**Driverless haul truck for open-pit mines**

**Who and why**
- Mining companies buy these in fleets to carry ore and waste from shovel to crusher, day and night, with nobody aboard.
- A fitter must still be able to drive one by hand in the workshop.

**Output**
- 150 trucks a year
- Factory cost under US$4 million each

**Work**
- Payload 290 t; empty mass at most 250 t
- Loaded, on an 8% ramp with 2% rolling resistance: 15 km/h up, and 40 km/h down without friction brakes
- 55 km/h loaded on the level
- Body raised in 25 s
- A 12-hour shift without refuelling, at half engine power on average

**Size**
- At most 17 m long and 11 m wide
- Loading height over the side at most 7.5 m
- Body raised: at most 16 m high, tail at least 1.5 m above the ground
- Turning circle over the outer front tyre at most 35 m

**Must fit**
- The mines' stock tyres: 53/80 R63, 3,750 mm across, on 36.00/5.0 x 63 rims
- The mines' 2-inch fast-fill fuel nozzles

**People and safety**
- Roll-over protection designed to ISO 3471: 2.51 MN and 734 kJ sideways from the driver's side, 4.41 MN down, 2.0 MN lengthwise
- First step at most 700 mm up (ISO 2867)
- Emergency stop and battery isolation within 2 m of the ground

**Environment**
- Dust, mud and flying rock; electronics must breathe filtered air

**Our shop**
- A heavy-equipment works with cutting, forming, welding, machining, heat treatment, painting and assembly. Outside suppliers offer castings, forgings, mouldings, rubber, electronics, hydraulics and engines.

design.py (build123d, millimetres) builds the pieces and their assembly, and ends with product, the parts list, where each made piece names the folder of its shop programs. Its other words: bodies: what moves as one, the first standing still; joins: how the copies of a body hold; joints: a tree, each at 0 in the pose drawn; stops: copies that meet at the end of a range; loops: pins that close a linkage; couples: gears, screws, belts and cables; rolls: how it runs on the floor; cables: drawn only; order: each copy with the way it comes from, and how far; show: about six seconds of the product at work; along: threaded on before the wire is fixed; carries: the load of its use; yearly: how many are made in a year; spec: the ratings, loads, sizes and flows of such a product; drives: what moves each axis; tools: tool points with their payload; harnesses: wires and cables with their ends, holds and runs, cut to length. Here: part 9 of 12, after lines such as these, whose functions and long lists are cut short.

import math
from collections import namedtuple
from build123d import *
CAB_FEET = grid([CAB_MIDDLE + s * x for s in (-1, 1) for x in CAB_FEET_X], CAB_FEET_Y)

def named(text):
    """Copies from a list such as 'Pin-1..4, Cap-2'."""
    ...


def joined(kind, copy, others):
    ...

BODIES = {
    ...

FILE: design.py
    "right ejector": named("Rock ejector-2"),
    "left ram barrel": named("Hoist barrel-1"),
    "right ram barrel": named("Hoist barrel-2"),
    "left ram stage 1": named("Hoist first stage-1"),
    "right ram stage 1": named("Hoist first stage-2"),
    "left ram stage 2": named("Hoist second stage-1"),
    "right ram stage 2": named("Hoist second stage-2"),
    "left ram rod": named("Hoist rod-1"),
    "right ram rod": named("Hoist rod-2"),
    "right door": named("Cab door-1, Side glass-4, Door hinge leaf-1..2, Door handle case-1"),
    "right door handle": named("Door handle-1"),
    "left door": named("Cab door-2, Side glass-5, Door hinge leaf-3..4, Door handle case-2"),
    "left door handle": named("Door handle-2"),
    "steering wheel": named("Steering wheel-1"),
    "right wiper": named("Wiper-1, Wiper shaft-1"),
    "left wiper": named("Wiper-2, Wiper shaft-2"),
}

# Welds are flux-cored fillets and butts; wear plate is preheated. Every screw is torqued with threadlocker.
# Handrail ends are coped and welded all round, but drawn square; the stanchions' heads, the uprights' feet and some short seams are not listed
JOINS = [
    *joined("press", "Rear bearing cup-1", "Rear hub-1"),
    *joined("press", "Rear bearing cup-3", "Rear hub-1"),
    *joined("press", "Dowel-1", "Rear hub-1"),
    *joined("press", "Dowel-2", "Rear hub-1"),
    *joined("press", "Dowel-3", "Rear hub-1"),
    *joined("press", "Dowel-4", "Rear hub-1"),
    *joined("press", "Dowel-9", "Wheel frame-1"),
    *joined("press", "Dowel-10", "Wheel frame-1"),
    *joined("press", "Dowel-11", "Wheel frame-1"),
    *joined("press", "Dowel-12", "Wheel frame-1"),
    *joined("press", "Dowel-17", "Splined retainer-1"),
    *joined("press", "Dowel-18", "Splined retainer-1"),
    *joined("press", "Dowel-19", "Splined retainer-1"),
    *joined("press", "Dowel-20", "Splined retainer-1"),
    *joined("press", "Dowel-21", "Splined retainer-1"),
    *joined("press", "Dowel-22", "Splined retainer-1"),
    *joined("press", "Dowel-23", "Splined retainer-1"),
    *joined("press", "Dowel-24", "Splined retainer-1"),
    *joined("press", "Rear bearing cup-2", "Rear hub-2"),
    *joined("press", "Rear bearing cup-4", "Rear hub-2"),
    *joined("press", "Dowel-5", "Rear hub-2"),
    *joined("press", "Dowel-6", "Rear hub-2"),
    *joined("press", "Dowel-7", "Rear hub-2"),
    *joined("press", "Dowel-8", "Rear hub-2"),
    *joined("press", "Dowel-13", "Wheel frame-2"),
    *joined("press", "Dowel-14", "Wheel frame-2"),
    *joined("press", "Dowel-15", "Wheel frame-2"),
    *joined("press", "Dowel-16", "Wheel frame-2"),
    *joined("press", "Dowel-25", "Splined retainer-2"),
    *joined("press", "Dowel-26", "Splined retainer-2"),
    *joined("press", "Dowel-27", "Splined retainer-2"),
    *joined("press", "Dowel-28", "Splined retainer-2"),
    *joined("press", "Dowel-29", "Splined retainer-2"),
    *joined("press", "Dowel-30", "Splined retainer-2"),
    *joined("press", "Dowel-31", "Splined retainer-2"),
    *joined("press", "Dowel-32", "Splined retainer-2"),
    *joined("weld", "Axle shell-2", "Axle shell-1"),
    *joined("weld", "Axle end ring-1", "Axle shell-1..2"),
    *joined("weld", "Axle end ring-2", "Axle shell-1..2"),
    *joined("weld", "Nose side-1", "Axle shell-1"),
    *joined("weld", "Nose side-2", "Axle shell-1"),
    *joined("weld", "Nose top-1", "Nose side-1..2, Axle shell-1"),
    *joined("weld", "Nose bottom-1", "Nose side-1..2, Axle shell-1"),
    *joined("weld", "Nose wing-1", "Axle shell-1, Nose side-1"),
    *joined("weld", "Nose wing-2", "Axle shell-1, Nose side-2"),
    *joined("weld", "Nose end plate-1", "Nose side-1, Nose bottom-1"),
    *joined("weld", "Nose end plate-2", "Nose side-2, Nose bottom-1"),
    *joined("weld", "Nose eye-1", "Nose end plate-1..2, Nose top-1, Nose bottom-1"),
    *joined("weld", "Strut foot lug-1", "Axle end ring-1, Axle shell-2"),
    *joined("weld", "Strut foot lug-2", "Axle shell-2"),
    *joined("weld", "Strut foot lug-3", "Axle shell-2"),
    *joined("weld", "Strut foot lug-4", "Axle end ring-2, Axle shell-2"),
    *joined("weld", "Link saddle-1", "Axle shell-1..2"),
    *joined("weld", "Link saddle-2", "Axle shell-1..2"),
    *joined("weld", "Link saddle-3", "Axle shell-1..2"),
    *joined("weld", "Tower shelf-5", "Link saddle-1..3"),
    *joined("weld", "Medium lug-11", "Tower shelf-5"),
    *joined("weld", "Medium lug-12", "Tower shelf-5"),
    *joined("weld", "Hatch cheek-1", "Axle shell-2"),
    *joined("weld", "Hatch cheek-2", "Axle shell-2"),
    *joined("weld", "Hatch sill-1", "Hatch cheek-1..2"),
    *joined("weld", "Hatch sill-2", "Hatch cheek-1..2"),
    *joined("weld", "Hatch ring-1", "Hatch cheek-1..2, Hatch sill-1..2"),
    *joined("weld", "Duct stub-1", "Nose top-1"),
    *joined("weld", "Tie bridge-93", "Nose side-1"),
    *joined("weld", "Tie bridge-94", "Nose side-2"),
    *joined("weld", "Tie bridge-95", "Nose top-1"),
    *joined("weld", "Tie bridge-96", "Axle shell-1"),
    *joined("weld", "Tie bridge-97", "Axle shell-2"),
    *joined("weld", "Tie bridge-98", "Axle shell-2"),
    *joined("weld", "Earth boss-4", "Nose end plate-2"),
    *joined("weld", "Swing link eye-1", "Swing link tube-1"),
    *joined("weld", "Swing link eye-2", "Swing link tube-1"),
    *joined("weld", "Exhaust pipe-1", "Exhaust canister-1"),
    *joined("weld", "Tail pipe-1", "Exhaust canister-1, Tail pipe-3"),
    *joined("weld", "Exhaust pipe-2", "Exhaust canister-2"),
    *joined("weld", "Tail pipe-2", "Exhaust canister-2, Tail pipe-4"),
    *joined("press", "Front bearing cup-1", "Front hub-1"),
    *joined("press", "Front bearing cup-3", "Front hub-1"),
    *joined("press", "Dowel-49", "Front hub-1"),
    *joined("press", "Dowel-50", "Front hub-1"),
    *joined("press", "Dowel-51", "Front hub-1"),
    *joined("press", "Dowel-52", "Front hub-1"),
    *joined("weld", "Steering arm sleeve-1", "Steering arm plate-1"),
    *joined("weld", "Steering arm sleeve-5", "Steering arm plate-1"),
    *joined("weld", "Knuckle foot-3", "Steering arm plate-1"),
    *joined("weld", "Steering arm plate-3", "Knuckle foot-3"),
    *joined("weld", "Steering arm sleeve-2", "Steering arm plate-3"),
    *joined("weld", "Steering arm sleeve-6", "Steering arm plate-3"),
    *joined("weld", "Knuckle-1", "Knuckle foot-1"),
    *joined("press", "Dowel-57", "Knuckle-1"),
    *joined("press", "Dowel-58", "Knuckle-1"),
    *joined("press", "Dowel-59", "Knuckle-1"),
    *joined("press", "Dowel-60", "Knuckle-1"),
    *joined("press", "Front bearing cup-2", "Front hub-2"),
    *joined("press", "Front bearing cup-4", "Front hub-2"),
    *joined("press", "Dowel-53", "Front hub-2"),
    *joined("press", "Dowel-54", "Front hub-2"),
    *joined("press", "Dowel-55", "Front hub-2"),
    *joined("press", "Dowel-56", "Front hub-2"),
    *joined("weld", "Steering arm sleeve-3", "Steering arm plate-2"),
    *joined("weld", "Steering arm sleeve-7", "Steering arm plate-2"),
    *joined("weld", "Knuckle foot-4", "Steering arm plate-2"),
    *joined("weld", "Steering arm plate-4", "Knuckle foot-4"),
    *joined("weld", "Steering arm sleeve-4", "Steering arm plate-4"),
    *joined("weld", "Steering arm sleeve-8", "Steering arm plate-4"),
    *joined("weld", "Knuckle-2", "Knuckle foot-2"),
    *joined("press", "Dowel-61", "Knuckle-2"),
    *joined("press", "Dowel-62", "Knuckle-2"),
    *joined("press", "Dowel-63", "Knuckle-2"),
    *joined("press", "Dowel-64", "Knuckle-2"),
    *joined("weld", "Tie rod eye-1", "Tie rod bar-1"),
    *joined("weld", "Tie rod eye-2", "Tie rod bar-1"),

    *joined("weld", "Header cap-1", "Grille header-1"),
    *joined("weld", "Header cap-2", "Grille header-1"),
    *joined("weld", "Grille post-1", "Grille header-1"),
    *joined("weld", "Grille post-2", "Grille header-1"),
    *joined("weld", "Grille foot-1", "Grille post-1"),
    *joined("weld", "Grille foot-2", "Grille post-2"),
    *joined("weld", "Grille bar-1", "Grille post-1..2"),
    *joined("weld", "Grille bar-2", "Grille post-1..2"),
    *joined("weld", "Lower grille-1", "Grille bar-1..2, Grille post-1"),
    *joined("weld", "Lower grille-2", "Grille bar-1..2, Grille post-2, Lower grille-1"),
    *joined("weld", "Upper grille-1", "Grille bar-2, Grille header-1, Grille post-1"),
    *joined("weld", "Upper grille-2", "Grille bar-2, Grille header-1, Grille post-2, Upper grille-1"),
    *joined("weld", "Upper lamp panel-1", "Grille header-1, Grille post-1"),
    *joined("weld", "Upper lamp panel-2", "Grille header-1, Grille post-2"),
    *joined("weld", "Lower lamp panel-1", "Grille bar-2, Grille post-1"),
    *joined("weld", "Lower lamp panel-2", "Grille bar-2, Grille post-2"),
    *joined("weld", "Toe board-3", "Grille header-1"),
    *joined("weld", "Long handrail-6", "Grille header-1"),
    *joined("weld", "Long knee rail-6", "Long handrail-6"),
    *joined("weld", "Stanchion-22", "Grille header-1"),
    *joined("weld", "Stanchion-23", "Long knee rail-6"),
    *joined("weld", "Stanchion-24", "Grille header-1"),
    *joined("weld", "Stanchion-25", "Long knee rail-6"),
    *joined("weld", "Hood side-1", "Grille post-1"),
    *joined("weld", "Hood side-2", "Grille post-2"),
    *joined("weld", "Ladder stile-1", "Hood side-1"),
    *joined("weld", "Ladder stile-2", "Hood side-2"),
    *joined("weld", "Ladder stile-3", "Hood side-1"),
    *joined("weld", "Ladder stile-4", "Hood side-2"),
    *joined("weld", "Ladder rung-1", "Ladder stile-1"),
    *joined("weld", "Ladder rung-2", "Ladder stile-1"),
    *joined("weld", "Ladder rung-3", "Ladder stile-1"),
    *joined("weld", "Ladder rung-4", "Ladder stile-1"),
    *joined("weld", "Ladder rung-5", "Ladder stile-1"),
    *joined("weld", "Ladder rung-6", "Ladder stile-1"),
    *joined("weld", "Ladder rung-7", "Ladder stile-1"),
    *joined("weld", "Ladder rung-8", "Ladder stile-2"),
    *joined("weld", "Ladder rung-9", "Ladder stile-2"),
    *joined("weld", "Ladder rung-10", "Ladder stile-2"),
    *joined("weld", "Ladder rung-11", "Ladder stile-2"),
    *joined("weld", "Ladder rung-12", "Ladder stile-2"),
    *joined("weld", "Ladder rung-13", "Ladder stile-2"),
    *joined("weld", "Ladder rung-14", "Ladder stile-2"),
    *joined("weld", "Grab rail-1", "Grille post-1"),
    *joined("weld", "Grab rail-2", "Grille post-2"),
    *joined("weld", "Landing bearer-1", "Grille header-1"),
    *joined("weld", "Landing bearer-2", "Grille header-1"),
    *joined("weld", "Landing plate-1", "Landing bearer-1..2"),
    *joined("weld", "Stair stringer-1", "Landing plate-1"),
    *joined("weld", "Landing fascia-1", "Landing bearer-1..2, Landing plate-1"),
    *joined("weld", "Stair tread-1", "Stair stringer-1"),
    *joined("weld", "Stair tread-2", "Stair stringer-1"),
    *joined("weld", "Stair tread-3", "Stair stringer-1"),
    *joined("weld", "Stair tread-4", "Stair stringer-1"),
    *joined("weld", "Stair tread-5", "Stair stringer-1"),
    *joined("weld", "Stair tread-6", "Stair stringer-1"),
    *joined("weld", "Stair tread-7", "Stair stringer-1"),
    *joined("weld", "Stair tread-8", "Stair stringer-1"),
    *joined("weld", "Stair tread-9", "Stair stringer-1"),
    *joined("weld", "Stair tread-10", "Stair stringer-1"),
    *joined("weld", "Stair tread-11", "Stair stringer-1"),
    *joined("weld", "Stair stringer-2", "Stair tread-1..3"),
    *joined("weld", "End handrail-4", "Landing plate-1"),
    *joined("weld", "End handrail-5", "Grille header-1"),
    *joined("weld", "End knee rail-5", "End handrail-4"),
    *joined("weld", "End knee rail-6", "End handrail-5"),
    *joined("weld", "Stanchion-26", "Landing plate-1"),
    *joined("weld", "Stanchion-27", "End knee rail-5"),
    *joined("weld", "Stair post-1", "Stair knee rail-1"),
    *joined("weld", "Stair post-2", "Stair knee rail-1"),
    *joined("weld", "Stair post-3", "Stair knee rail-1"),
    *joined("weld", "Stair handrail-1", "Stair knee rail-1"),
    *joined("weld", "Tie bridge-83", "Hood side-1"),
    *joined("weld", "Tie bridge-84", "Hood side-1"),
    *joined("weld", "Tie bridge-85", "Hood side-1"),
    *joined("weld", "Tie bridge-86", "Hood side-2"),
    *joined("weld", "Tie bridge-87", "Hood side-2"),
    *joined("weld", "Tie bridge-88", "Hood side-2"),
    *joined("weld", "Tie bridge-89", "Grille post-1"),
    *joined("weld", "Tie bridge-90", "Grille post-1"),
    *joined("weld", "Tie bridge-91", "Grille post-2"),
    *joined("weld", "Tie bridge-92", "Grille post-2"),
    *joined("weld", "Centre deck beam-1", "Deck stringer-5"),
    *joined("weld", "Deck stringer-6", "Centre deck beam-1"),
    *joined("weld", "Centre deck beam-2", "Deck stringer-5..6"),
    *joined("weld", "Centre deck foot-1", "Deck stringer-5..6"),
    *joined("weld", "Centre deck foot-2", "Deck stringer-5..6"),
    *joined("weld", "Centre deck plate-1", "Centre deck beam-1, Deck stringer-5..6"),
    *joined("weld", "Centre deck plate-2", "Centre deck plate-1, Deck stringer-5..6"),
    *joined("weld", "Rear deck plate-1", "Centre deck beam-2, Centre deck plate-2, Deck stringer-5..6"),
    *joined("weld", "Deck pad-11", "Centre deck plate-2"),
    *joined("weld", "Deck pad-12", "Centre deck plate-2"),
    *joined("weld", "Deck pad-13", "Centre deck plate-2"),
    *joined("weld", "Deck pad-14", "Centre deck plate-2"),
    *joined("weld", "Deck pad-15", "Rear deck plate-1"),
    *joined("weld", "Deck pad-16", "Rear deck plate-1"),
    *joined("weld", "Deck pad-17", "Rear deck plate-1"),
    *joined("weld", "Deck pad-18", "Rear deck plate-1"),
    *joined("weld", "Deck pad-19", "Centre deck plate-2"),
    *joined("weld", "Deck pad-20", "Rear deck plate-1"),
    *joined("weld", "Deck pad-21", "Centre deck plate-2"),
    *joined("weld", "Deck pad-22", "Rear deck plate-1"),
    *joined("weld", "Deck pad-23", "Rear deck plate-1"),
    *joined("weld", "Deck pad-24", "Rear deck plate-1"),
    *joined("weld", "Deck pad-25", "Rear deck plate-1"),
    *joined("weld", "Deck pad-26", "Rear deck plate-1"),
    *joined("weld", "Long handrail-5", "Rear deck plate-1"),
    *joined("weld", "Long knee rail-5", "Long handrail-5"),
    *joined("weld", "Stanchion-20", "Rear deck plate-1"),
    *joined("weld", "Stanchion-21", "Long knee rail-5"),
    *joined("weld", "Duct riser-1", "Rear deck plate-1"),
    *joined("weld", "Cooling duct-1", "Duct riser-1"),
    *joined("weld", "Tie bridge-49", "Centre deck plate-2"),
    *joined("weld", "Tie bridge-50", "Centre deck plate-1"),
    *joined("weld", "Tie bridge-51", "Centre deck plate-1"),
    *joined("weld", "Tie bridge-52", "Centre deck plate-1"),
    *joined("weld", "Tie bridge-53", "Centre deck plate-1"),
    *joined("weld", "Tie bridge-54", "Centre deck plate-1"),
    *joined("weld", "Tie bridge-55", "Centre deck plate-2"),
    *joined("weld", "Tie bridge-56", "Centre deck plate-1"),
    *joined("weld", "Tie bridge-57", "Centre deck plate-1"),
    *joined("weld", "Tie bridge-58", "Centre deck plate-1"),
    *joined("weld", "Tie bridge-59", "Centre deck plate-1"),
    *joined("weld", "Tie bridge-60", "Centre deck plate-1"),
    *joined("weld", "Tie bridge-61", "Centre deck plate-2"),
    *joined("weld", "Tie bridge-62", "Centre deck plate-2"),
    *joined("weld", "Tie bridge-63", "Rear deck plate-1"),
    *joined("weld", "Tie bridge-64", "Centre deck plate-2"),
    *joined("weld", "Tie bridge-65", "Centre deck plate-2"),
    *joined("weld", "Tie bridge-66", "Centre deck plate-2"),
    *joined("weld", "Earth boss-7", "Centre deck plate-2"),
    *joined("weld", "Earth boss-8", "Centre deck plate-2"),
    *joined("weld", "Earth boss-9", "Centre deck plate-2"),
    *joined("weld", "Cable cleat-10", "Rear deck plate-1"),
    *joined("weld", "Cable cleat-11", "Rear deck plate-1"),
    *joined("weld", "Cable cleat-12", "Rear deck plate-1"),
    *joined("weld", "Cable cleat-13", "Rear deck plate-1"),
    *joined("weld", "Cable cleat-14", "Rear deck plate-1"),
    *joined("weld", "Cable cleat-15", "Rear deck plate-1"),
    *joined("weld", "Side deck beam-1", "Deck stringer-1"),
    *joined("weld", "Deck stringer-3", "Side deck beam-1"),
    *joined("weld", "Side deck beam-2", "Deck stringer-1, Deck stringer-3"),
    *joined("weld", "Deck beam cap-1", "Side deck beam-1"),
    *joined("weld", "Deck beam cap-3", "Side deck beam-2"),
    *joined("weld", "Side deck foot-1", "Deck stringer-1, Deck stringer-3"),
    *joined("weld", "Side deck foot-3", "Deck stringer-1, Deck stringer-3"),
    *joined("weld", "Side deck foot-5", "Deck stringer-1, Deck stringer-3"),
    *joined("weld", "Deck web-1", "Deck stringer-1, Deck stringer-3, Side deck foot-1"),
    *joined("weld", "Deck web-3", "Deck stringer-1, Deck stringer-3, Side deck foot-3"),
    *joined("weld", "Deck web-5", "Deck stringer-1, Deck stringer-3, Side deck foot-5"),
    *joined("weld", "Side deck plate-1", "Deck stringer-1, Deck stringer-3, Side deck beam-1, Deck web-1"),
    *joined("weld", "Side deck plate-3", "Deck stringer-1, Deck stringer-3, Side deck plate-1, Deck web-3"),
    *joined("weld", "Side deck plate-5", "Deck stringer-1, Deck stringer-3, Side deck beam-2, Side deck plate-3, Deck web-5"),
    *joined("weld", "Cab seat bar-1", "Side deck plate-1"),
    *joined("weld", "Cab seat bar-2", "Side deck plate-3"),
    *joined("weld", "Deck pad-7", "Side deck plate-5"),
    *joined("weld", "Deck pad-8", "Side deck plate-5"),
    *joined("weld", "Deck pad-9", "Side deck plate-5"),
    *joined("weld", "Deck pad-10", "Side deck plate-5"),
    *joined("weld", "Toe board-1", "Side deck plate-1"),
    *joined("weld", "Long handrail-1", "Walkway edge-1"),
    *joined("weld", "Long handrail-2", "Walkway edge-2"),
    *joined("weld", "Long knee rail-1", "Long handrail-1"),
    *joined("weld", "Long knee rail-2", "Long handrail-2"),
    *joined("weld", "Short handrail-1", "Side deck plate-1"),
    *joined("weld", "Short handrail-2", "Side deck plate-5"),
    *joined("weld", "Short knee rail-1", "Short handrail-1"),
    *joined("weld", "Short knee rail-2", "Short handrail-2"),
    *joined("weld", "Stanchion-4", "Walkway edge-1"),
    *joined("weld", "Stanchion-5", "Long knee rail-1"),
    *joined("weld", "Stanchion-6", "Walkway edge-2"),
    *joined("weld", "Stanchion-7", "Long knee rail-2"),
    *joined("weld", "Stanchion-12", "Side deck plate-1"),
    *joined("weld", "Stanchion-13", "Short handrail-1"),
    *joined("weld", "Stanchion-14", "Side deck plate-5"),
    *joined("weld", "Stanchion-15", "Short handrail-2"),
    *joined("weld", "Gate loop-1", "Short handrail-1"),
    *joined("weld", "Mirror strut-1", "Side deck plate-1"),
    *joined("weld", "Left mirror frame-1", "Mirror strut-1"),
    *joined("weld", "Left mirror bar-1", "Mirror strut-1, Left mirror frame-1, Short handrail-1"),
    *joined("weld", "Mode lamp shelf-1", "Side deck beam-1"),
    *joined("weld", "Mode lamp hood-1", "Mode lamp shelf-1"),
    *joined("weld", "Deck post-2", "Side deck plate-1"),
    *joined("weld", "Aerial seat-5", "Deck post-2"),
    *joined("weld", "Tie bridge-69", "Side deck plate-3"),
    *joined("weld", "Tie bridge-70", "Side deck plate-1"),
    *joined("weld", "Tie bridge-71", "Side deck plate-1"),
    *joined("weld", "Tie bridge-72", "Side deck plate-1"),
    *joined("weld", "Tie bridge-73", "Side deck plate-1"),
    *joined("weld", "Tie bridge-76", "Deck stringer-3"),
    *joined("weld", "Tie bridge-81", "Mirror strut-1"),
    *joined("weld", "Side deck beam-4", "Deck stringer-2"),
    *joined("weld", "Deck stringer-4", "Side deck beam-4"),
    *joined("weld", "Side deck beam-3", "Deck stringer-2, Deck stringer-4"),
    *joined("weld", "Deck beam cap-2", "Side deck beam-4"),
    *joined("weld", "Deck beam cap-4", "Side deck beam-3"),
    *joined("weld", "Side deck foot-2", "Deck stringer-2, Deck stringer-4"),
    *joined("weld", "Side deck foot-4", "Deck stringer-2, Deck stringer-4"),
    *joined("weld", "Side deck foot-6", "Deck stringer-2, Deck stringer-4"),
    *joined("weld", "Deck web-2", "Deck stringer-2, Deck stringer-4, Side deck foot-2"),
    *joined("weld", "Deck web-4", "Deck stringer-2, Deck stringer-4, Side deck foot-4"),
    *joined("weld", "Deck web-6", "Deck stringer-2, Deck stringer-4, Side deck foot-6"),
    *joined("weld", "Side deck plate-2", "Deck stringer-2, Deck stringer-4, Side deck beam-4, Deck web-2"),
    *joined("weld", "Side deck plate-4", "Deck stringer-2, Deck stringer-4, Side deck plate-2, Deck web-4"),
    *joined("weld", "Side deck plate-6", "Deck stringer-2, Deck stringer-4, Side deck beam-3, Side deck plate-4, Deck web-6"),
    *joined("weld", "Deck pad-1", "Side deck plate-2"),
    *joined("weld", "Deck pad-2", "Side deck plate-4"),
    *joined("weld", "Deck pad-3", "Side deck plate-6"),
    *joined("weld", "Deck pad-4", "Side deck plate-2"),
    *joined("weld", "Deck pad-5", "Side deck plate-4"),
    *joined("weld", "Deck pad-6", "Side deck plate-6"),
    *joined("weld", "Toe board-2", "Side deck plate-2"),
    *joined("weld", "Long handrail-3", "Side deck plate-4"),
    *joined("weld", "Long handrail-4", "Side deck plate-4"),
    *joined("weld", "Long knee rail-3", "Long handrail-3"),
    *joined("weld", "Long knee rail-4", "Long handrail-4"),
    *joined("weld", "Short handrail-3", "Side deck plate-2"),
    *joined("weld", "Short handrail-4", "Side deck plate-6"),
    *joined("weld", "Short knee rail-3", "Short handrail-3"),
    *joined("weld", "Short knee rail-4", "Short handrail-4"),
    *joined("weld", "Stanchion-8", "Side deck plate-2"),
    *joined("weld", "Stanchion-9", "Long knee rail-3"),
    *joined("weld", "Stanchion-10", "Side deck plate-6"),
    *joined("weld", "Stanchion-11", "Long knee rail-4"),
    *joined("weld", "Stanchion-16", "Side deck plate-2"),
    *joined("weld", "Stanchion-17", "Short handrail-3"),
    *joined("weld", "Stanchion-18", "Side deck plate-6"),
    *joined("weld", "Stanchion-19", "Short handrail-4"),
    *joined("weld", "Gate loop-2", "Short handrail-3"),
    *joined("weld", "Deck post-1", "Side deck plate-2"),
    *joined("weld", "Right mirror frame-1", "Deck post-1"),
    *joined("weld", "Right mirror bar-1", "Right mirror frame-1"),
    *joined("weld", "Mode lamp shelf-2", "Side deck beam-4"),
    *joined("weld", "Mode lamp hood-2", "Mode lamp shelf-2"),
    *joined("weld", "Mast-1", "Mast bracket-1"),
    *joined("weld", "Mast collar-1", "Mast-1"),
    *joined("weld", "Mast collar-2", "Mast-1"),
    *joined("weld", "Mast brace-1", "Mast collar-2"),
    *joined("weld", "Mast stay-1", "Side deck plate-2"),
    *joined("weld", "Aerial seat-4", "Mast-1"),
    *joined("weld", "Tie bridge-67", "Side deck plate-2"),
    *joined("weld", "Tie bridge-68", "Side deck plate-2"),
    *joined("weld", "Tie bridge-74", "Side deck plate-2"),
    *joined("weld", "Tie bridge-75", "Side deck plate-2"),
    *joined("weld", "Tie bridge-77", "Deck stringer-4"),
    *joined("weld", "Tie bridge-78", "Mast-1"),
    *joined("weld", "Tie bridge-79", "Mast-1"),
    *joined("weld", "Tie bridge-80", "Mast-1"),
    *joined("weld", "Tie bridge-82", "Deck post-1"),
    *joined("weld", "Stair tread-12", "Folding stringer-1"),
    *joined("weld", "Folding stringer-2", "Stair tread-12"),
    *joined("weld", "Stair tread-13", "Folding stringer-1..2"),
    *joined("weld", "Stair tread-14", "Folding stringer-1..2"),
    *joined("weld", "Stair tread-15", "Folding stringer-1..2"),
    *joined("weld", "Stair tread-16", "Folding stringer-1..2"),
    *joined("weld", "Folding handrail-1", "Folding stringer-1"),
    *joined("weld", "Folding handrail-2", "Folding stringer-2"),
    *joined("weld", "Grid side-1", "Grid floor-1"),
    *joined("weld", "Grid side-2", "Grid floor-1"),
    *joined("weld", "Grid end-1", "Grid floor-1, Grid side-1..2"),
    *joined("weld", "Grid end-2", "Grid floor-1, Grid side-1..2"),
    *joined("weld", "Short handrail-5", "Grid roof-1"),
    *joined("weld", "Short handrail-6", "Grid roof-1"),
    *joined("weld", "Short knee rail-5", "Short handrail-5"),
    *joined("weld", "Short knee rail-6", "Short handrail-6"),
    *joined("weld", "Stanchion-31", "Grid roof-1"),
    *joined("weld", "Stanchion-32", "Short handrail-5"),
    *joined("weld", "Stanchion-33", "Grid roof-1"),
    *joined("weld", "Stanchion-34", "Short handrail-6"),
    *joined("weld", "Earth boss-6", "Grid side-2"),
    *joined("weld", "Cabinet side-1", "Cabinet floor-1"),
    *joined("weld", "Cabinet side-2", "Cabinet floor-1"),
    *joined("weld", "Cabinet back-1", "Cabinet floor-1, Cabinet side-1..2"),
    *joined("weld", "Cabinet front-1", "Cabinet floor-1, Cabinet side-1..2"),
    *joined("weld", "Small hood-1", "Cabinet roof-1"),
    *joined("weld", "Large hood-1", "Cabinet roof-1"),
    *joined("weld", "Small hood frame-1", "Cabinet roof-1, Small hood-1"),
    *joined("weld", "Large hood frame-1", "Cabinet roof-1, Large hood-1"),
    *joined("weld", "Hood mesh-1", "Small hood frame-1"),
    *joined("weld", "Large hood frame-1", "Hood mesh-2..3"),
    *joined("weld", "Small hood frame-2", "Weld tab-48..51"),
    *joined("weld", "Large hood frame-2", "Weld tab-52..55"),
    *joined("weld", "Controller box-1", "Cabinet side-1"),
    *joined("weld", "Controller back-1", "Cabinet side-1, Controller box-1"),
    *joined("weld", "Weld tab-21", "Controller box-1"),
    *joined("weld", "Weld tab-22", "Cabinet roof-1"),
    *joined("weld", "Door latch-1", "Cabinet door-3"),
    *joined("weld", "Door latch-2", "Cabinet door-3"),
    *joined("weld", "Tie bridge-39", "Cabinet side-1"),
    *joined("weld", "Tie bridge-40", "Cabinet side-1"),
    *joined("weld", "Tie bridge-41", "Cabinet side-1"),
    *joined("weld", "Tie bridge-42", "Cabinet side-1"),
    *joined("weld", "Tie bridge-43", "Cabinet side-1"),
    *joined("weld", "Tie bridge-44", "Cabinet side-1"),
    *joined("weld", "Tie bridge-45", "Cabinet back-1"),
    *joined("weld", "Tie bridge-46", "Cabinet back-1"),
    *joined("weld", "Tie bridge-47", "Cabinet back-1"),
    *joined("weld", "Tie bridge-48", "Cabinet back-1"),
    *joined("weld", "Earth boss-5", "Cabinet floor-1"),
    *joined("weld", "Cab cross sill-1", "Cab floor-1"),
    *joined("weld", "Cab cross sill-2", "Cab floor-1"),
    *joined("weld", "Cab side sill-1", "Cab cross sill-1..2, Cab floor-1"),
    *joined("weld", "Cab side sill-2", "Cab cross sill-1..2, Cab floor-1"),
    *joined("weld", "Cab post-1", "Cab floor-1, Cab side sill-1"),
    *joined("weld", "Cab post-2", "Cab floor-1, Cab side sill-1"),
    *joined("weld", "Cab post-3", "Cab floor-1, Cab side sill-2"),
    *joined("weld", "Cab post-4", "Cab floor-1, Cab side sill-2"),
    *joined("weld", "Tie bridge-35", "Cab post-1"),
    *joined("weld", "Tie bridge-36", "Cab post-1"),
    *joined("weld", "Tie bridge-37", "Cab floor-1"),
    *joined("weld", "Tie bridge-38", "Cab floor-1"),
    *joined("weld", "Cab side-1", "Cab side sill-1"),
    *joined("weld", "Cab side-2", "Cab side sill-2"),
    *joined("weld", "Cab front-1", "Cab cross sill-1, Cab side-1..2"),
    *joined("weld", "Windscreen frame-1", "Cab front-1, Cab side-1..2"),
    *joined("weld", "Cab back-1", "Cab cross sill-2, Cab side-1..2"),
    *joined("weld", "Cab roof-1", "Cab back-1, Cab post-1..4, Cab side-1..2"),
    *joined("weld", "Cab visor-1", "Cab roof-1"),
    *joined("weld", "Roof shield-1", "Cab roof-1"),
    *joined("glue", "Windscreen-1", "Windscreen frame-1"),
    *joined("glue", "Side glass-1", "Cab side-1"),
    *joined("glue", "Side glass-2", "Cab side-2"),
    *joined("glue", "Side glass-4", "Cab door-1"),
    *joined("glue", "Side glass-5", "Cab door-2"),
    *joined("glue", "Side glass-3", "Cab back-1"),
    *joined("weld", "Fuel tank shell-1", "Fuel tank end-1"),
    *joined("weld", "Fuel tank end-2", "Fuel tank shell-1"),
    *joined("weld", "Fuel tank shell-2", "Fuel tank end-1, Fuel tank end-2, Fuel tank shell-1"),
    *joined("weld", "Mounting pad-5", "Fuel tank end-1"),
    *joined("weld", "Mounting pad-6", "Fuel tank end-1"),
    *joined("weld", "Mounting pad-7", "Fuel tank end-1"),
    *joined("weld", "Tapped boss-1", "Fuel tank end-1"),
    *joined("weld", "Tapped boss-2", "Fuel tank end-2"),
    *joined("weld", "Fuel cock-1", "Fuel tank end-1"),
    *joined("weld", "Oil tank shell-1", "Oil tank back-1"),
    *joined("weld", "Oil tank end-1", "Oil tank shell-1"),
    *joined("weld", "Oil tank shell-2", "Oil tank back-1, Oil tank end-1, Oil tank shell-1"),
    *joined("weld", "Mounting pad-9", "Oil tank back-1"),
    *joined("weld", "Mounting pad-10", "Oil tank back-1"),
    *joined("weld", "Tapped boss-3", "Oil tank back-1"),
    *joined("weld", "Tapped boss-4", "Oil tank end-1"),
    *joined("weld", "Suction strainer-1", "Oil tank back-1"),
    *joined("weld", "Return filter-1", "Oil tank back-1"),
    *joined("weld", "Floor plate-2", "Floor plate-1"),
    *joined("weld", "Floor plate-3", "Floor plate-2"),
    *joined("weld", "Floor plate-4", "Floor plate-1"),
    *joined("weld", "Floor plate-5", "Floor plate-2, Floor plate-4"),
    *joined("weld", "Floor plate-6", "Floor plate-3, Floor plate-5"),
    *joined("weld", "Floor plate-7", "Floor plate-1"),
    *joined("weld", "Floor plate-8", "Floor plate-2, Floor plate-7"),
    *joined("weld", "Floor plate-9", "Floor plate-3, Floor plate-8"),
    *joined("weld", "Floor plate-10", "Floor plate-4"),
    *joined("weld", "Floor plate-11", "Floor plate-5, Floor plate-10"),
    *joined("weld", "Floor plate-12", "Floor plate-6, Floor plate-11"),
    *joined("weld", "Bilge plate-1", "Floor plate-7"),
    *joined("weld", "Bilge plate-2", "Floor plate-10"),
    *joined("weld", "Bilge plate-3", "Bilge plate-1, Floor plate-8"),
    *joined("weld", "Bilge plate-4", "Bilge plate-2, Floor plate-11"),
    *joined("weld", "Right tail bilge-1", "Bilge plate-3, Floor plate-9"),
    *joined("weld", "Left tail bilge-1", "Bilge plate-4, Floor plate-12"),
    *joined("weld", "Centre wall plate-1", "Floor plate-1, Floor plate-4"),
    *joined("weld", "Middle wall plate-1", "Floor plate-1, Centre wall plate-1, Floor plate-7"),
    *joined("weld", "Middle wall plate-2", "Floor plate-4, Centre wall plate-1, Floor plate-10"),
    *joined("weld", "Outer wall plate-1", "Bilge plate-1, Middle wall plate-1, Floor plate-7"),
    *joined("weld", "Outer wall plate-2", "Bilge plate-2, Middle wall plate-2, Floor plate-10"),
    *joined("weld", "Front side plate-1", "Bilge plate-2, Bilge plate-4, Outer wall plate-2"),
    *joined("weld", "Front side plate-2", "Bilge plate-1, Bilge plate-3, Outer wall plate-1"),
    *joined("weld", "Rear side plate-1", "Bilge plate-4, Front side plate-1, Left tail bilge-1"),
    *joined("weld", "Rear side plate-2", "Bilge plate-3, Front side plate-2, Right tail bilge-1"),
    *joined("weld", "Top rail-1", "Front side plate-1, Rear side plate-1"),
    *joined("weld", "Top rail-2", "Front side plate-2, Rear side plate-2"),
    *joined("weld", "Top rail-3", "Front side plate-1, Top rail-1"),
    *joined("weld", "Top rail-4", "Front side plate-2, Top rail-2"),
    *joined("weld", "Knee cheek-1", "Outer wall plate-2"),
    *joined("weld", "Knee cheek-2", "Outer wall plate-1"),
    *joined("weld", "Knee cheek-3", "Outer wall plate-2"),
    *joined("weld", "Knee cheek-4", "Outer wall plate-1"),
    *joined("weld", "Knee soffit-1", "Knee cheek-1, Knee cheek-3"),
    *joined("weld", "Knee soffit-2", "Knee cheek-2, Knee cheek-4"),
    *joined("weld", "Knee cover-1", "Knee cheek-1, Knee cheek-3"),
    *joined("weld", "Knee cover-2", "Knee cheek-2, Knee cheek-4"),
    *joined("weld", "Knee cap-1", "Canopy beam-1, Knee cheek-1, Knee cheek-3, Knee cover-1"),
    *joined("weld", "Knee cap-2", "Canopy beam-2, Knee cheek-2, Knee cheek-4, Knee cover-2"),
    *joined("weld", "Canopy plate-1", "Knee cheek-1"),
    *joined("weld", "Canopy plate-2", "Knee cheek-2"),
    *joined("weld", "Canopy plate-3", "Canopy plate-1..2"),
    *joined("weld", "Canopy plate-4", "Canopy plate-1"),
    *joined("weld", "Canopy plate-5", "Canopy plate-2"),
    *joined("weld", "Canopy plate-6", "Canopy plate-3..5"),
    *joined("weld", "Canopy plate-7", "Canopy plate-4"),
    *joined("weld", "Canopy plate-8", "Canopy plate-5"),
    *joined("weld", "Canopy plate-9", "Canopy plate-6..8"),
    *joined("weld", "Outer fascia-1", "Canopy beam-1, Canopy plate-7"),
    *joined("weld", "Outer fascia-2", "Canopy beam-2, Canopy plate-8"),
    *joined("weld", "Centre fascia-1", "Canopy plate-9, Outer fascia-1..2"),
    *joined("weld", "Fascia lip-1", "Outer fascia-1"),
    *joined("weld", "Fascia lip-2", "Outer fascia-2"),
    *joined("weld", "Fascia lip-3", "Centre fascia-1, Fascia lip-1..2"),
    *joined("weld", "Fascia soffit-1", "Centre fascia-1, Outer fascia-1"),
    *joined("weld", "Fascia soffit-2", "Centre fascia-1, Outer fascia-2"),
    *joined("weld", "Fascia soffit-3", "Centre fascia-1, Fascia soffit-1..2"),
    *joined("weld", "Lifting eye-6", "Outer fascia-1"),
    *joined("weld", "Lifting eye-7", "Outer fascia-2"),
    *joined("weld", "Lifting eye-8", "Outer fascia-1"),
    *joined("weld", "Lifting eye-9", "Outer fascia-2"),
    *joined("weld", "Canopy arch-1", "Canopy plate-9"),
    *joined("weld", "Canopy arch-2", "Canopy plate-6"),
    *joined("weld", "Canopy arch-3", "Canopy plate-3"),
    *joined("weld", "Canopy arch-4", "Canopy plate-7, Canopy arch-1"),
    *joined("weld", "Canopy arch-5", "Canopy plate-8, Canopy arch-1"),
    *joined("weld", "Canopy arch-6", "Canopy plate-4, Canopy arch-2"),
    *joined("weld", "Canopy arch-7", "Canopy plate-5, Canopy arch-2"),
    *joined("weld", "Canopy arch-8", "Canopy plate-1, Canopy arch-3"),
    *joined("weld", "Canopy arch-9", "Canopy plate-2, Canopy arch-3"),
    *joined("weld", "Canopy eave-1", "Canopy beam-1"),
    *joined("weld", "Canopy eave-2", "Canopy beam-2"),
    *joined("weld", "Eave gusset-1", "Canopy beam-1, Canopy eave-1"),
    *joined("weld", "Eave gusset-2", "Canopy beam-2, Canopy eave-2"),
    *joined("weld", "Eave gusset-3", "Canopy beam-1, Canopy eave-1"),
    *joined("weld", "Eave gusset-4", "Canopy beam-2, Canopy eave-2"),
    *joined("weld", "Rock wing-1", "Front side plate-2, Rear side plate-2"),
    *joined("weld", "Rock wing-2", "Front side plate-1, Rear side plate-1"),
    *joined("weld", "Sill web-1", "Floor plate-4..5"),
    *joined("weld", "Sill web-2", "Floor plate-1..2"),
    *joined("weld", "Sill web-3", "Floor plate-4..5"),
    *joined("weld", "Sill web-4", "Floor plate-1..2"),
    *joined("weld", "Tail sill-1", "Floor plate-5..6, Sill web-1"),
    *joined("weld", "Tail sill-2", "Floor plate-2..3, Sill web-2"),
    *joined("weld", "Tail sill-3", "Floor plate-5..6, Sill web-3"),
    *joined("weld", "Tail sill-4", "Floor plate-2..3, Sill web-4"),
    *joined("weld", "Sill diaphragm-1", "Floor plate-1, Sill web-2, Sill web-4"),
    *joined("weld", "Sill diaphragm-2", "Floor plate-4, Sill web-1, Sill web-3"),
    *joined("weld", "Sill diaphragm-3", "Floor plate-1, Sill web-2, Sill web-4"),
    *joined("weld", "Sill diaphragm-4", "Floor plate-4, Sill web-1, Sill web-3"),
    *joined("weld", "Sill diaphragm-5", "Floor plate-2, Sill web-2, Sill web-4"),
    *joined("weld", "Sill diaphragm-6", "Floor plate-5, Sill web-1, Sill web-3"),
    *joined("weld", "Sill diaphragm-7", "Floor plate-2, Tail sill-2, Tail sill-4"),
    *joined("weld", "Sill diaphragm-8", "Floor plate-5, Tail sill-1, Tail sill-3"),
    *joined("weld", "Sill diaphragm-9", "Floor plate-2, Tail sill-2, Tail sill-4"),
    *joined("weld", "Sill diaphragm-10", "Floor plate-5, Tail sill-1, Tail sill-3"),
    *joined("weld", "Sill diaphragm-11", "Floor plate-3, Tail sill-2, Tail sill-4"),
    *joined("weld", "Sill diaphragm-12", "Floor plate-6, Tail sill-1, Tail sill-3"),
    *joined("weld", "Sill diaphragm-13", "Floor plate-3, Tail sill-2, Tail sill-4"),
    *joined("weld", "Sill diaphragm-14", "Floor plate-6, Tail sill-1, Tail sill-3"),
    *joined("weld", "Sill sole-1", "Sill web-1, Sill web-3"),
    *joined("weld", "Sill sole-2", "Sill web-2, Sill web-4"),
    *joined("weld", "Floor rib-1", "Bilge plate-1, Floor plate-1, Floor plate-7, Sill web-4"),
    *joined("weld", "Floor rib-2", "Bilge plate-2, Floor plate-4, Floor plate-10, Sill web-3"),
    *joined("weld", "Floor rib-3", "Bilge plate-1, Floor plate-1, Floor plate-7, Sill web-4"),
    *joined("weld", "Floor rib-4", "Bilge plate-2, Floor plate-4, Floor plate-10, Sill web-3"),
    *joined("weld", "Floor rib-5", "Bilge plate-3, Floor plate-2, Floor plate-8, Sill web-4"),
    *joined("weld", "Floor rib-6", "Bilge plate-4, Floor plate-5, Floor plate-11, Sill web-3"),
    *joined("weld", "Floor rib-7", "Bilge plate-3, Floor plate-2, Floor plate-8, Tail sill-4"),
    *joined("weld", "Floor rib-8", "Bilge plate-4, Floor plate-5, Floor plate-11, Tail sill-3"),
    *joined("weld", "Floor rib-9", "Bilge plate-3, Floor plate-2, Floor plate-8, Tail sill-4"),
    *joined("weld", "Floor rib-10", "Bilge plate-4, Floor plate-5, Floor plate-11, Tail sill-3"),
    *joined("weld", "Floor rib-11", "Floor plate-3, Floor plate-9, Tail sill-4, Right tail bilge-1"),
    *joined("weld", "Floor rib-12", "Floor plate-6, Left tail bilge-1, Floor plate-12, Tail sill-3"),
    *joined("weld", "Floor rib-13", "Floor plate-3, Floor plate-9, Tail sill-4, Right tail bilge-1"),
    *joined("weld", "Floor rib-14", "Floor plate-6, Left tail bilge-1, Floor plate-12, Tail sill-3"),
    *joined("weld", "Keel rib-1", "Floor plate-1, Floor plate-4, Sill web-1..2"),
    *joined("weld", "Keel rib-2", "Floor plate-1, Floor plate-4, Sill web-1..2"),
    *joined("weld", "Keel rib-3", "Floor plate-2, Floor plate-5, Sill web-1..2"),
    *joined("weld", "Keel rib-4", "Floor plate-2, Floor plate-5, Tail sill-1..2"),
    *joined("weld", "Keel rib-5", "Floor plate-2, Floor plate-5, Tail sill-1..2"),
    *joined("weld", "Keel rib-6", "Floor plate-3, Floor plate-6, Tail sill-1..2"),
    *joined("weld", "Keel rib-7", "Floor plate-3, Floor plate-6, Tail sill-1..2"),
    *joined("weld", "Inner hoist ear-1", "Floor plate-4, Floor rib-2, Floor rib-4"),
    *joined("weld", "Inner hoist ear-2", "Floor plate-1, Floor rib-1, Floor rib-3"),
    *joined("weld", "Outer hoist ear-1", "Floor plate-4, Floor rib-2, Floor rib-4"),
    *joined("weld", "Outer hoist ear-2", "Floor plate-1, Floor rib-1, Floor rib-3"),
    *joined("weld", "Pivot ear-1", "Tail sill-1"),
    *joined("weld", "Pivot ear-2", "Tail sill-2"),
    *joined("weld", "Pivot ear-3", "Tail sill-3"),
    *joined("weld", "Pivot ear-4", "Tail sill-4"),
    *joined("weld", "Tail liner-1", "Floor plate-9"),
    *joined("weld", "Tail liner-2", "Floor plate-3"),
    *joined("weld", "Tail liner-3", "Floor plate-6"),
    *joined("weld", "Tail liner-4", "Floor plate-12"),
    *joined("weld", "Bolt ear-17", "Floor rib-10"),
    *joined("weld", "Bolt ear-18", "Floor rib-9"),
    *joined("weld", "Bolt ear-19", "Floor rib-10, Tapped boss-7"),
    *joined("weld", "Bolt ear-20", "Floor rib-9, Tapped boss-8"),
    *joined("glue", "Body pad-1", "Sill sole-1"),
    *joined("glue", "Body pad-2", "Sill sole-1"),
    *joined("glue", "Body pad-3", "Sill sole-1"),
    *joined("glue", "Body pad-4", "Sill sole-1"),
    *joined("glue", "Body pad-5", "Sill sole-2"),
    *joined("glue", "Body pad-6", "Sill sole-2"),
    *joined("glue", "Body pad-7", "Sill sole-2"),
    *joined("glue", "Body pad-8", "Sill sole-2"),
    *joined("weld", "Front top flange-1", "Front rail web-1"),
    *joined("weld", "Front rail web-3", "Front top flange-1"),
    *joined("weld", "Front bottom flange-1", "Front rail web-1, Front rail web-3"),
    *joined("weld", "Engine bay web-1", "Front rail web-1"),
    *joined("weld", "Engine bay web-3", "Front rail web-3"),
    *joined("weld", "Belly web-1", "Engine bay web-1"),
    *joined("weld", "Belly web-3", "Engine bay web-3"),
    *joined("weld", "Rear rail web-1", "Belly web-1"),
    *joined("weld", "Rear rail web-3", "Belly web-3"),
    *joined("weld", "Tail web-1", "Rear rail web-1"),
    *joined("weld", "Tail web-3", "Rear rail web-3"),
    *joined("weld", "Middle top flange-1", "Belly web-1, Belly web-3, Engine bay web-1, Engine bay web-3, Front top flange-1"),
    *joined("weld", "Middle bottom flange-1", "Belly web-1, Belly web-3, Engine bay web-1, Engine bay web-3, Front bottom flange-1"),
    *joined("weld", "Rear bottom flange-1", "Belly web-1, Belly web-3, Middle bottom flange-1, Rear rail web-1, Rear rail web-3, Tail web-1, Tail web-3"),
    *joined("weld", "Tail bottom flange-1", "Rear bottom flange-1, Tail web-1, Tail web-3"),
    *joined("weld", "Rail diaphragm-1", "Belly web-1, Belly web-3, Middle bottom flange-1"),
    *joined("weld", "Rail diaphragm-2", "Belly web-1, Belly web-3, Rear bottom flange-1"),
    *joined("weld", "Rail diaphragm-5", "Rear bottom flange-1, Tail web-1, Tail web-3"),
    *joined("weld", "Rail diaphragm-6", "Tail bottom flange-1, Tail web-1, Tail web-3"),
    *joined("weld", "Rear top flange-1", "Belly web-1, Belly web-3, Middle top flange-1, Rear rail web-1, Rear rail web-3, Tail web-1, Tail web-3"),
    *joined("weld", "Tail wrapper-1", "Rear top flange-1, Tail bottom flange-1, Tail web-1, Tail web-3"),
    *joined("weld", "Bumper-1", "Front bottom flange-1, Front rail web-1, Front rail web-3, Front top flange-1"),
    *joined("weld", "Front rail web-2", "Bumper-1"),
    *joined("weld", "Front rail web-4", "Bumper-1"),
    *joined("weld", "Front top flange-2", "Bumper-1, Front rail web-2, Front rail web-4"),
    *joined("weld", "Front bottom flange-2", "Bumper-1, Front rail web-2, Front rail web-4"),
    *joined("weld", "Engine bay web-2", "Front rail web-2"),
    *joined("weld", "Engine bay web-4", "Front rail web-4"),
    *joined("weld", "Belly web-2", "Engine bay web-2"),
    *joined("weld", "Belly web-4", "Engine bay web-4"),
    *joined("weld", "Rear rail web-2", "Belly web-2"),
    *joined("weld", "Rear rail web-4", "Belly web-4"),
    *joined("weld", "Tail web-2", "Rear rail web-2"),
    *joined("weld", "Tail web-4", "Rear rail web-4"),
    *joined("weld", "Middle top flange-2", "Belly web-2, Belly web-4, Engine bay web-2, Engine bay web-4, Front top flange-2"),
    *joined("weld", "Middle bottom flange-2", "Belly web-2, Belly web-4, Engine bay web-2, Engine bay web-4, Front bottom flange-2"),
    *joined("weld", "Rear bottom flange-2", "Belly web-2, Belly web-4, Middle bottom flange-2, Rear rail web-2, Rear rail web-4, Tail web-2, Tail web-4"),
    *joined("weld", "Tail bottom flange-2", "Rear bottom flange-2, Tail web-2, Tail web-4"),
    *joined("weld", "Rail diaphragm-3", "Belly web-2, Belly web-4, Middle bottom flange-2"),
    *joined("weld", "Rail diaphragm-4", "Belly web-2, Belly web-4, Rear bottom flange-2"),
    *joined("weld", "Rear top flange-2", "Belly web-2, Belly web-4, Middle top flange-2, Rear rail web-2, Rear rail web-4, Tail web-2, Tail web-4"),
    *joined("weld", "Tail wrapper-2", "Rear top flange-2, Tail bottom flange-2, Tail web-2, Tail web-4"),
    *joined("weld", "Front cross tube-1", "Front rail web-1..4"),
    *joined("weld", "Middle cross tube-1", "Belly web-1..4"),
    *joined("weld", "Tail cross tube-1", "Tail web-1..4"),
    *joined("weld", "Front tube cap-1", "Front cross tube-1"),
    *joined("weld", "Front tube cap-2", "Front cross tube-1"),
    *joined("weld", "Cross tube cap-1", "Middle cross tube-1"),
    *joined("weld", "Cross tube cap-2", "Middle cross tube-1"),
    *joined("weld", "Cross tube cap-3", "Tail cross tube-1"),
    *joined("weld", "Cross tube cap-4", "Tail cross tube-1"),
    *joined("weld", "Pivot boss-1", "Tail web-1, Tail web-3"),
    *joined("weld", "Pivot boss-2", "Tail web-2, Tail web-4"),
    *joined("weld", "Collar face-1", "Engine bay web-3, Middle bottom flange-1"),
    *joined("weld", "Collar face-2", "Collar face-1, Engine bay web-4, Middle bottom flange-2"),
    *joined("weld", "Collar face-3", "Engine bay web-3, Middle bottom flange-1"),
    *joined("weld", "Collar face-4", "Collar face-3, Engine bay web-4, Middle bottom flange-2"),
    *joined("weld", "Collar inner skin-1", "Collar face-1..4"),
    *joined("weld", "Collar inner skin-2", "Collar face-1..4"),
    *joined("weld", "Collar crown skin-1", "Collar face-1..4"),
    *joined("weld", "Collar keel skin-1", "Collar face-1..4"),
    *joined("weld", "Tower shelf-1", "Collar face-1, Collar face-3"),

    *joined("weld", "Tower shelf-2", "Collar face-2, Collar face-4"),
    *joined("weld", "Tower shelf-3", "Collar face-1, Collar face-3"),
    *joined("weld", "Tower shelf-4", "Collar face-2, Collar face-4"),
    *joined("weld", "Tower apron-1", "Collar face-1, Collar face-3"),
    *joined("weld", "Tower apron-2", "Collar face-2, Collar face-4"),
    *joined("weld", "Strut seat-1", "Collar face-1, Collar face-3, Tower shelf-1, Tower shelf-3"),
    *joined("weld", "Strut seat-2", "Collar face-2, Collar face-4, Tower shelf-2, Tower shelf-4"),
    *joined("weld", "Outrigger web-1", "Collar face-1"),
    *joined("weld", "Outrigger web-2", "Collar face-2"),
    *joined("weld", "Outrigger web-3", "Collar face-3"),
    *joined("weld", "Outrigger web-4", "Collar face-4"),
    *joined("weld", "Outrigger cap-1", "Outrigger web-1, Outrigger web-3"),
    *joined("weld", "Outrigger cap-2", "Outrigger web-2, Outrigger web-4"),
    *joined("weld", "Upright inner edge-1", "Front cross tube-1, Upright back-1, Upright front-1"),
    *joined("weld", "Upright inner edge-2", "Front cross tube-1, Upright back-2, Upright front-2"),
    *joined("weld", "Upright saddle-1", "Front cross tube-1, Upright back-1, Upright front-1"),
    *joined("weld", "Upright saddle-2", "Front cross tube-1, Upright back-2, Upright front-2"),
    *joined("weld", "Upright outer edge-1", "Upright back-1, Upright front-1"),
    *joined("weld", "Upright outer edge-2", "Upright back-2, Upright front-2"),
    *joined("weld", "Plenum floor-1", "Upright back-1, Upright front-1, Upright outer edge-1"),
    *joined("weld", "Plenum floor-2", "Upright back-2, Upright front-2, Upright inner edge-2"),
    *joined("weld", "Upright cap-1", "Upright back-1, Upright front-1, Upright inner edge-1, Upright outer edge-1"),
    *joined("weld", "Upright cap-2", "Upright back-2, Upright front-2, Upright inner edge-2, Upright outer edge-2"),
    *joined("weld", "Nose lug-1", "Middle cross tube-1"),
    *joined("weld", "Nose lug-2", "Middle cross tube-1"),
    *[join for k in range(4) for join in joined("weld", f"Gusset-{k + 3}", f"Nose lug-{k % 2 + 1}, Middle cross tube-1")],
    *joined("weld", "Hoist bracket-1", "Belly web-3"),
    *joined("weld", "Hoist bracket-2", "Belly web-4"),
    *joined("weld", "Medium lug-1", "Tail bottom flange-1"),
    *joined("weld", "Medium lug-2", "Tail bottom flange-1"),
    *joined("weld", "Medium lug-3", "Tail bottom flange-2"),
    *joined("weld", "Medium lug-4", "Tail bottom flange-2"),
    *joined("weld", "Medium lug-5", "Tail web-1"),
    *joined("weld", "Medium lug-6", "Tail web-1"),
    *joined("weld", "Medium lug-7", "Hoist bracket-1"),
    *joined("weld", "Medium lug-8", "Hoist bracket-1"),
    *joined("weld", "Medium lug-9", "Hoist bracket-2"),
    *joined("weld", "Medium lug-10", "Hoist bracket-2"),
    *joined("weld", "Steering cross plate-1", "Engine bay web-1..2"),
    *joined("weld", "Small lug-1", "Steering cross plate-1"),
    *joined("weld", "Small lug-2", "Steering cross plate-1"),
    *joined("weld", "Small lug-3", "Steering cross plate-1"),
    *joined("weld", "Small lug-4", "Steering cross plate-1"),
    *joined("weld", "Module bearer-1", "Front rail web-1..2"),
    *joined("weld", "Module bearer-2", "Belly web-1..2"),
    *joined("weld", "Canister bearer-1", "Rear rail web-1..2"),
    *joined("weld", "Canister bearer-2", "Rear rail web-1..2"),
    *joined("weld", "Radiator shelf-1", "Front rail web-3"),
    *joined("weld", "Radiator shelf-2", "Front rail web-4"),
    *joined("weld", "Mounting pad-1", "Engine bay web-3"),
    *joined("weld", "Mounting pad-2", "Engine bay web-3"),
    *joined("weld", "Mounting pad-3", "Engine bay web-4"),
    *joined("weld", "Mounting pad-4", "Belly web-4, Engine bay web-4"),
    *joined("weld", "Platform-1", "Bumper-1, Front rail web-1, Front rail web-3, Front top flange-1"),
    *joined("weld", "Platform-2", "Bumper-1, Front rail web-2, Front rail web-4, Front top flange-2, Platform-1"),
    *joined("weld", "Platform skirt-1", "Bumper-1, Platform-1"),
    *joined("weld", "Platform skirt-2", "Bumper-1, Platform-2"),
    *joined("weld", "Bumper cap-1", "Bumper-1"),
    *joined("weld", "Bumper cap-2", "Bumper-1"),
    *joined("weld", "Small lug-5", "Bumper-1"),
    *joined("weld", "Small lug-6", "Bumper-1"),
    *joined("weld", "Battery box wall-1", "Platform-1"),
    *joined("weld", "Battery box wall-2", "Battery box wall-1, Platform-2"),
    *joined("weld", "Platform-1", "Weld tab-44..45"),
    *joined("weld", "Platform-2", "Weld tab-46..47"),
    *joined("weld", "Weld tab-1", "Battery box wall-2"),
    *joined("weld", "Weld tab-2", "Battery box wall-2"),
    *joined("weld", "Weld tab-3", "Battery box wall-1"),
    *joined("weld", "Weld tab-4", "Battery box wall-1"),
    *joined("weld", "Sensor floor-1", "Bumper-1"),
    *joined("weld", "Sensor cheek-1", "Bumper-1, Sensor floor-1"),
    *joined("weld", "Sensor cheek-2", "Bumper-1, Sensor floor-1"),
    *joined("weld", "Sensor front-1", "Sensor cheek-1..2, Sensor floor-1"),
    *joined("weld", "Step stile-1", "Bumper-1"),
    *joined("weld", "Step stile-2", "Platform skirt-2"),
    *joined("weld", "Stanchion-1", "Step stile-2"),
    *joined("weld", "Stanchion-2", "Step stile-1"),
    *joined("weld", "Stanchion-3", "Step stile-1"),
    *joined("weld", "Fold front bracket-1", "Bumper cap-1"),
    *joined("weld", "Fold rear bracket-1", "Platform skirt-1"),
    *joined("weld", "End knee rail-1", "Fold front bracket-1, Fold rear bracket-1"),
    *joined("weld", "End handrail-1", "Platform-2"),
    *joined("weld", "End handrail-2", "Platform-1"),
    *joined("weld", "End handrail-3", "Platform-2"),
    *joined("weld", "End knee rail-2", "End handrail-1"),
    *joined("weld", "End knee rail-3", "End handrail-2"),
    *joined("weld", "End knee rail-4", "End handrail-3"),
    *joined("weld", "Boarding rail-1", "End handrail-2"),
    *joined("weld", "Tail lamp bar-1", "Tail web-1..2"),
    *joined("weld", "Weld tab-42", "Middle top flange-2"),
    *joined("weld", "Tie bridge-1", "Platform-2"),
    *joined("weld", "Tie bridge-2", "Platform-1"),
    *joined("weld", "Tie bridge-3", "Platform-1"),
    *joined("weld", "Tie bridge-4", "Front cross tube-1"),
    *joined("weld", "Tie bridge-5", "Outrigger web-2"),
    *joined("weld", "Tie bridge-6", "Engine bay web-4"),
    *joined("weld", "Tie bridge-7", "Engine bay web-4"),
    *joined("weld", "Tie bridge-8", "Belly web-2"),
    *joined("weld", "Tie bridge-9", "Belly web-2"),
    *joined("weld", "Tie bridge-10", "Rear rail web-2"),
    *joined("weld", "Tie bridge-11", "Rear rail web-2"),
    *joined("weld", "Tie bridge-12", "Tail web-2"),
    *joined("weld", "Tie bridge-13", "Tail lamp bar-1"),
    *joined("weld", "Tie bridge-14", "Belly web-1"),
    *joined("weld", "Tie bridge-15", "Belly web-1"),
    *joined("weld", "Tie bridge-16", "Rear rail web-1"),
    *joined("weld", "Tie bridge-17", "Rear rail web-1"),
    *joined("weld", "Tie bridge-18", "Outrigger web-1"),
    *joined("weld", "Tie bridge-19", "Outrigger web-2"),
    *joined("weld", "Tie bridge-20", "Collar face-1"),
    *joined("weld", "Tie bridge-21", "Collar face-2"),
    *joined("weld", "Tie bridge-22", "Middle bottom flange-2"),
    *joined("weld", "Tie bridge-23", "Middle bottom flange-1"),
    *joined("weld", "Tie bridge-24", "Middle bottom flange-2"),
    *joined("weld", "Tie bridge-25", "Middle bottom flange-1"),
    *joined("weld", "Tie bridge-26", "Middle bottom flange-1"),
    *joined("weld", "Tie bridge-27", "Middle bottom flange-1"),
    *joined("weld", "Tie bridge-28", "Middle bottom flange-2"),
    *joined("weld", "Tie bridge-29", "Middle bottom flange-2"),
    *joined("weld", "Tie bridge-30", "Middle bottom flange-2"),
    *joined("weld", "Tie bridge-31", "Belly web-3"),
    *joined("weld", "Tie bridge-32", "Engine bay web-4"),
    *joined("weld", "Tie bridge-33", "Steering cross plate-1"),
    *joined("weld", "Tie bridge-34", "Steering cross plate-1"),
    *joined("weld", "Cable cleat-1", "Belly web-1"),
    *joined("weld", "Cable cleat-2", "Belly web-1"),
    *joined("weld", "Cable cleat-3", "Belly web-1"),
    *joined("weld", "Cable cleat-4", "Belly web-2"),
    *joined("weld", "Cable cleat-5", "Belly web-2"),
    *joined("weld", "Cable cleat-6", "Belly web-2"),
    *joined("weld", "Earth boss-1", "Collar face-3"),
    *joined("weld", "Earth boss-2", "Engine bay web-2"),
    *joined("weld", "Earth boss-3", "Nose lug-2"),
    *joined("weld", "Intake pipe-1", "Upright back-1"),
    *joined("weld", "Intake pipe-2", "Upright back-2"),
    *joined("weld", "Intake pipe-3", "Intake pipe-1"),
    *joined("weld", "Intake pipe-4", "Intake pipe-2"),
    *joined("press", "Pivot bush-1", "Pivot boss-1"),
    *joined("press", "Pivot bush-2", "Pivot boss-2"),
    *joined("press", "Pivot bush-3", "Pivot boss-1"),
    *joined("press", "Pivot bush-4", "Pivot boss-2"),
    *joined("press", "Dowel-33", "Strut seat-1"),
    *joined("press", "Dowel-34", "Strut seat-1"),
    *joined("press", "Dowel-35", "Strut seat-1"),
    *joined("press", "Dowel-36", "Strut seat-1"),
    *joined("press", "Dowel-37", "Strut seat-1"),
    *joined("press", "Dowel-38", "Strut seat-1"),
    *joined("press", "Dowel-39", "Strut seat-1"),
    *joined("press", "Dowel-40", "Strut seat-1"),
    *joined("press", "Dowel-41", "Strut seat-2"),
    *joined("press", "Dowel-42", "Strut seat-2"),
    *joined("press", "Dowel-43", "Strut seat-2"),
    *joined("press", "Dowel-44", "Strut seat-2"),
    *joined("press", "Dowel-45", "Strut seat-2"),
    *joined("press", "Dowel-46", "Strut seat-2"),
    *joined("press", "Dowel-47", "Strut seat-2"),
    *joined("press", "Dowel-48", "Strut seat-2"),
    *joined("glue", "Battery liner-1", "Platform-1..2"),
    *joined("weld", "Collar inner skin-2", "Subframe stool-1..4"),
    *joined("weld", "Gusset-1", "Radiator shelf-1, Front rail web-3"),
    *joined("weld", "Radiator stay-1", "Upright inner edge-1"),
    *joined("weld", "Gusset-2", "Radiator shelf-2, Front rail web-4"),
    *joined("weld", "Radiator stay-2", "Upright inner edge-2"),
    *joined("weld", "Weld tab-23", "Medium lug-2"),
    *joined("weld", "Weld tab-24", "Medium lug-4"),
    *joined("weld", "Weld tab-25", "Medium lug-5"),
    *joined("weld", "Weld tab-26", "Strut foot lug-2"),
    *joined("weld", "Weld tab-27", "Strut foot lug-3"),
    *joined("weld", "Weld tab-28", "Medium lug-11"),
    *joined("weld", "Weld tab-29", "Medium lug-7"),
    *joined("weld", "Weld tab-30", "Medium lug-9"),
    *joined("weld", "Weld tab-31", "Outer hoist ear-1"),
    *joined("weld", "Weld tab-32", "Outer hoist ear-2"),
    *joined("weld", "Weld tab-33", "Steering arm sleeve-1"),
    *joined("weld", "Weld tab-34", "Steering arm sleeve-3"),
    *joined("weld", "Weld tab-35", "Steering arm sleeve-5"),
    *joined("weld", "Weld tab-36", "Steering arm sleeve-7"),
    *joined("weld", "Weld tab-37", "Small lug-1"),
    *joined("weld", "Weld tab-38", "Small lug-3"),
    *joined("weld", "Weld tab-39", "Nose lug-1"),
    *joined("weld", "Weld tab-40", "Pivot ear-3"),
    *joined("weld", "Weld tab-41", "Pivot ear-4"),
    *joined("weld", "Wall rib-5", "Outer wall plate-2"),
    *joined("weld", "Wall rib-6", "Outer wall plate-1"),
    *joined("weld", "Wall rib-3", "Middle wall plate-2"),
    *joined("weld", "Wall rib-4", "Middle wall plate-1"),
    *joined("weld", "Wall rib-1", "Centre wall plate-1"),
    *joined("weld", "Wall rib-2", "Centre wall plate-1"),
    *joined("weld", "Tail sill sole-1", "Tail sill-1, Tail sill-3"),
    *joined("weld", "Tail sill sole-2", "Tail sill-2, Tail sill-4"),
    *joined("weld", "Canopy plate-3", "Centre wall plate-1"),
    *joined("weld", "Canopy plate-1", "Middle wall plate-2, Outer wall plate-2"),
    *joined("weld", "Canopy plate-2", "Middle wall plate-1, Outer wall plate-1"),
    *joined("weld", "Lifting eye-10", "Tail sill sole-1"),
    *joined("weld", "Lifting eye-11", "Tail sill sole-2"),
    *joined("weld", "Lifting eye-1", "Axle shell-2"),
    *joined("weld", "Weld tab-43", "Tail web-2"),
    *[join for k in range(len(CAB_FEET)) for join in joined("weld", f"Bolt ear-{k + 1}", f"Cab floor-1, Cab cross sill-{k % 2 + 1}")],
    *joined("weld", "Cab header-1", "Cab post-1, Cab post-3, Cab roof-1"),
    *joined("weld", "Cab header-2", "Cab post-2, Cab post-4, Cab roof-1"),
    *joined("weld", "Cab header-3", "Cab post-1, Cab post-3, Cab floor-1"),
    *joined("weld", "Cab header-4", "Cab post-2, Cab post-4, Cab floor-1, Cab cross sill-2"),
    *joined("weld", "Cab side beam-1", "Cab post-1..2, Cab roof-1"),
    *joined("weld", "Cab side beam-2", "Cab post-3..4, Cab roof-1"),
    *joined("weld", "Cab side beam-3", "Cab post-1..2, Cab floor-1, Cab side sill-1"),
    *joined("weld", "Cab side beam-4", "Cab post-3..4, Cab floor-1, Cab side sill-2"),
    *joined("weld", "Cab cross sill-1", "Cab gusset-1..4"),
    *joined("weld", "Cab cross sill-2", "Cab post-2, Cab post-4"),
    *joined("weld", "Cab floor-1", "Cab gusset-1..4"),
    *joined("weld", "Cab post-1", "Cab gusset-1..2"),
    *joined("weld", "Cab post-3", "Cab gusset-3..4"),
    *joined("glue", "Cab door seal-1", "Cab side-1"),
    *joined("weld", "Cab side-1", "Door hinge-1..2"),
    *joined("weld", "Cab door-1", "Door hinge leaf-1..2, Door handle case-1"),
    *joined("glue", "Cab door seal-2", "Cab side-2"),
    *joined("weld", "Cab side-2", "Door hinge-3..4"),
    *joined("weld", "Cab door-2", "Door hinge leaf-3..4, Door handle case-2"),
    *joined("glue", "Windscreen seal-1", "Windscreen frame-1"),
    *joined("weld", "Cab roof-1", "Lifting eye-2..3"),
    *joined("weld", "Cabinet front-1", "Weld tab-5, Weld tab-7, Weld tab-9, Weld tab-11, Door hinge-5..13"),
    *joined("weld", "Cabinet back-1", "Weld tab-6, Weld tab-8, Weld tab-10, Weld tab-12"),
    *joined("weld", "Grid side-1", "Weld tab-13..16"),
    *joined("weld", "Grid side-2", "Weld tab-17..20"),
    *joined("weld", "Cabinet roof-1", "Hood filter-1..3, Lifting eye-4..5"),
    *joined("weld", "Cabinet door-1", "Door hinge leaf-5..7"),
    *joined("weld", "Cabinet door-2", "Door hinge leaf-8..10"),
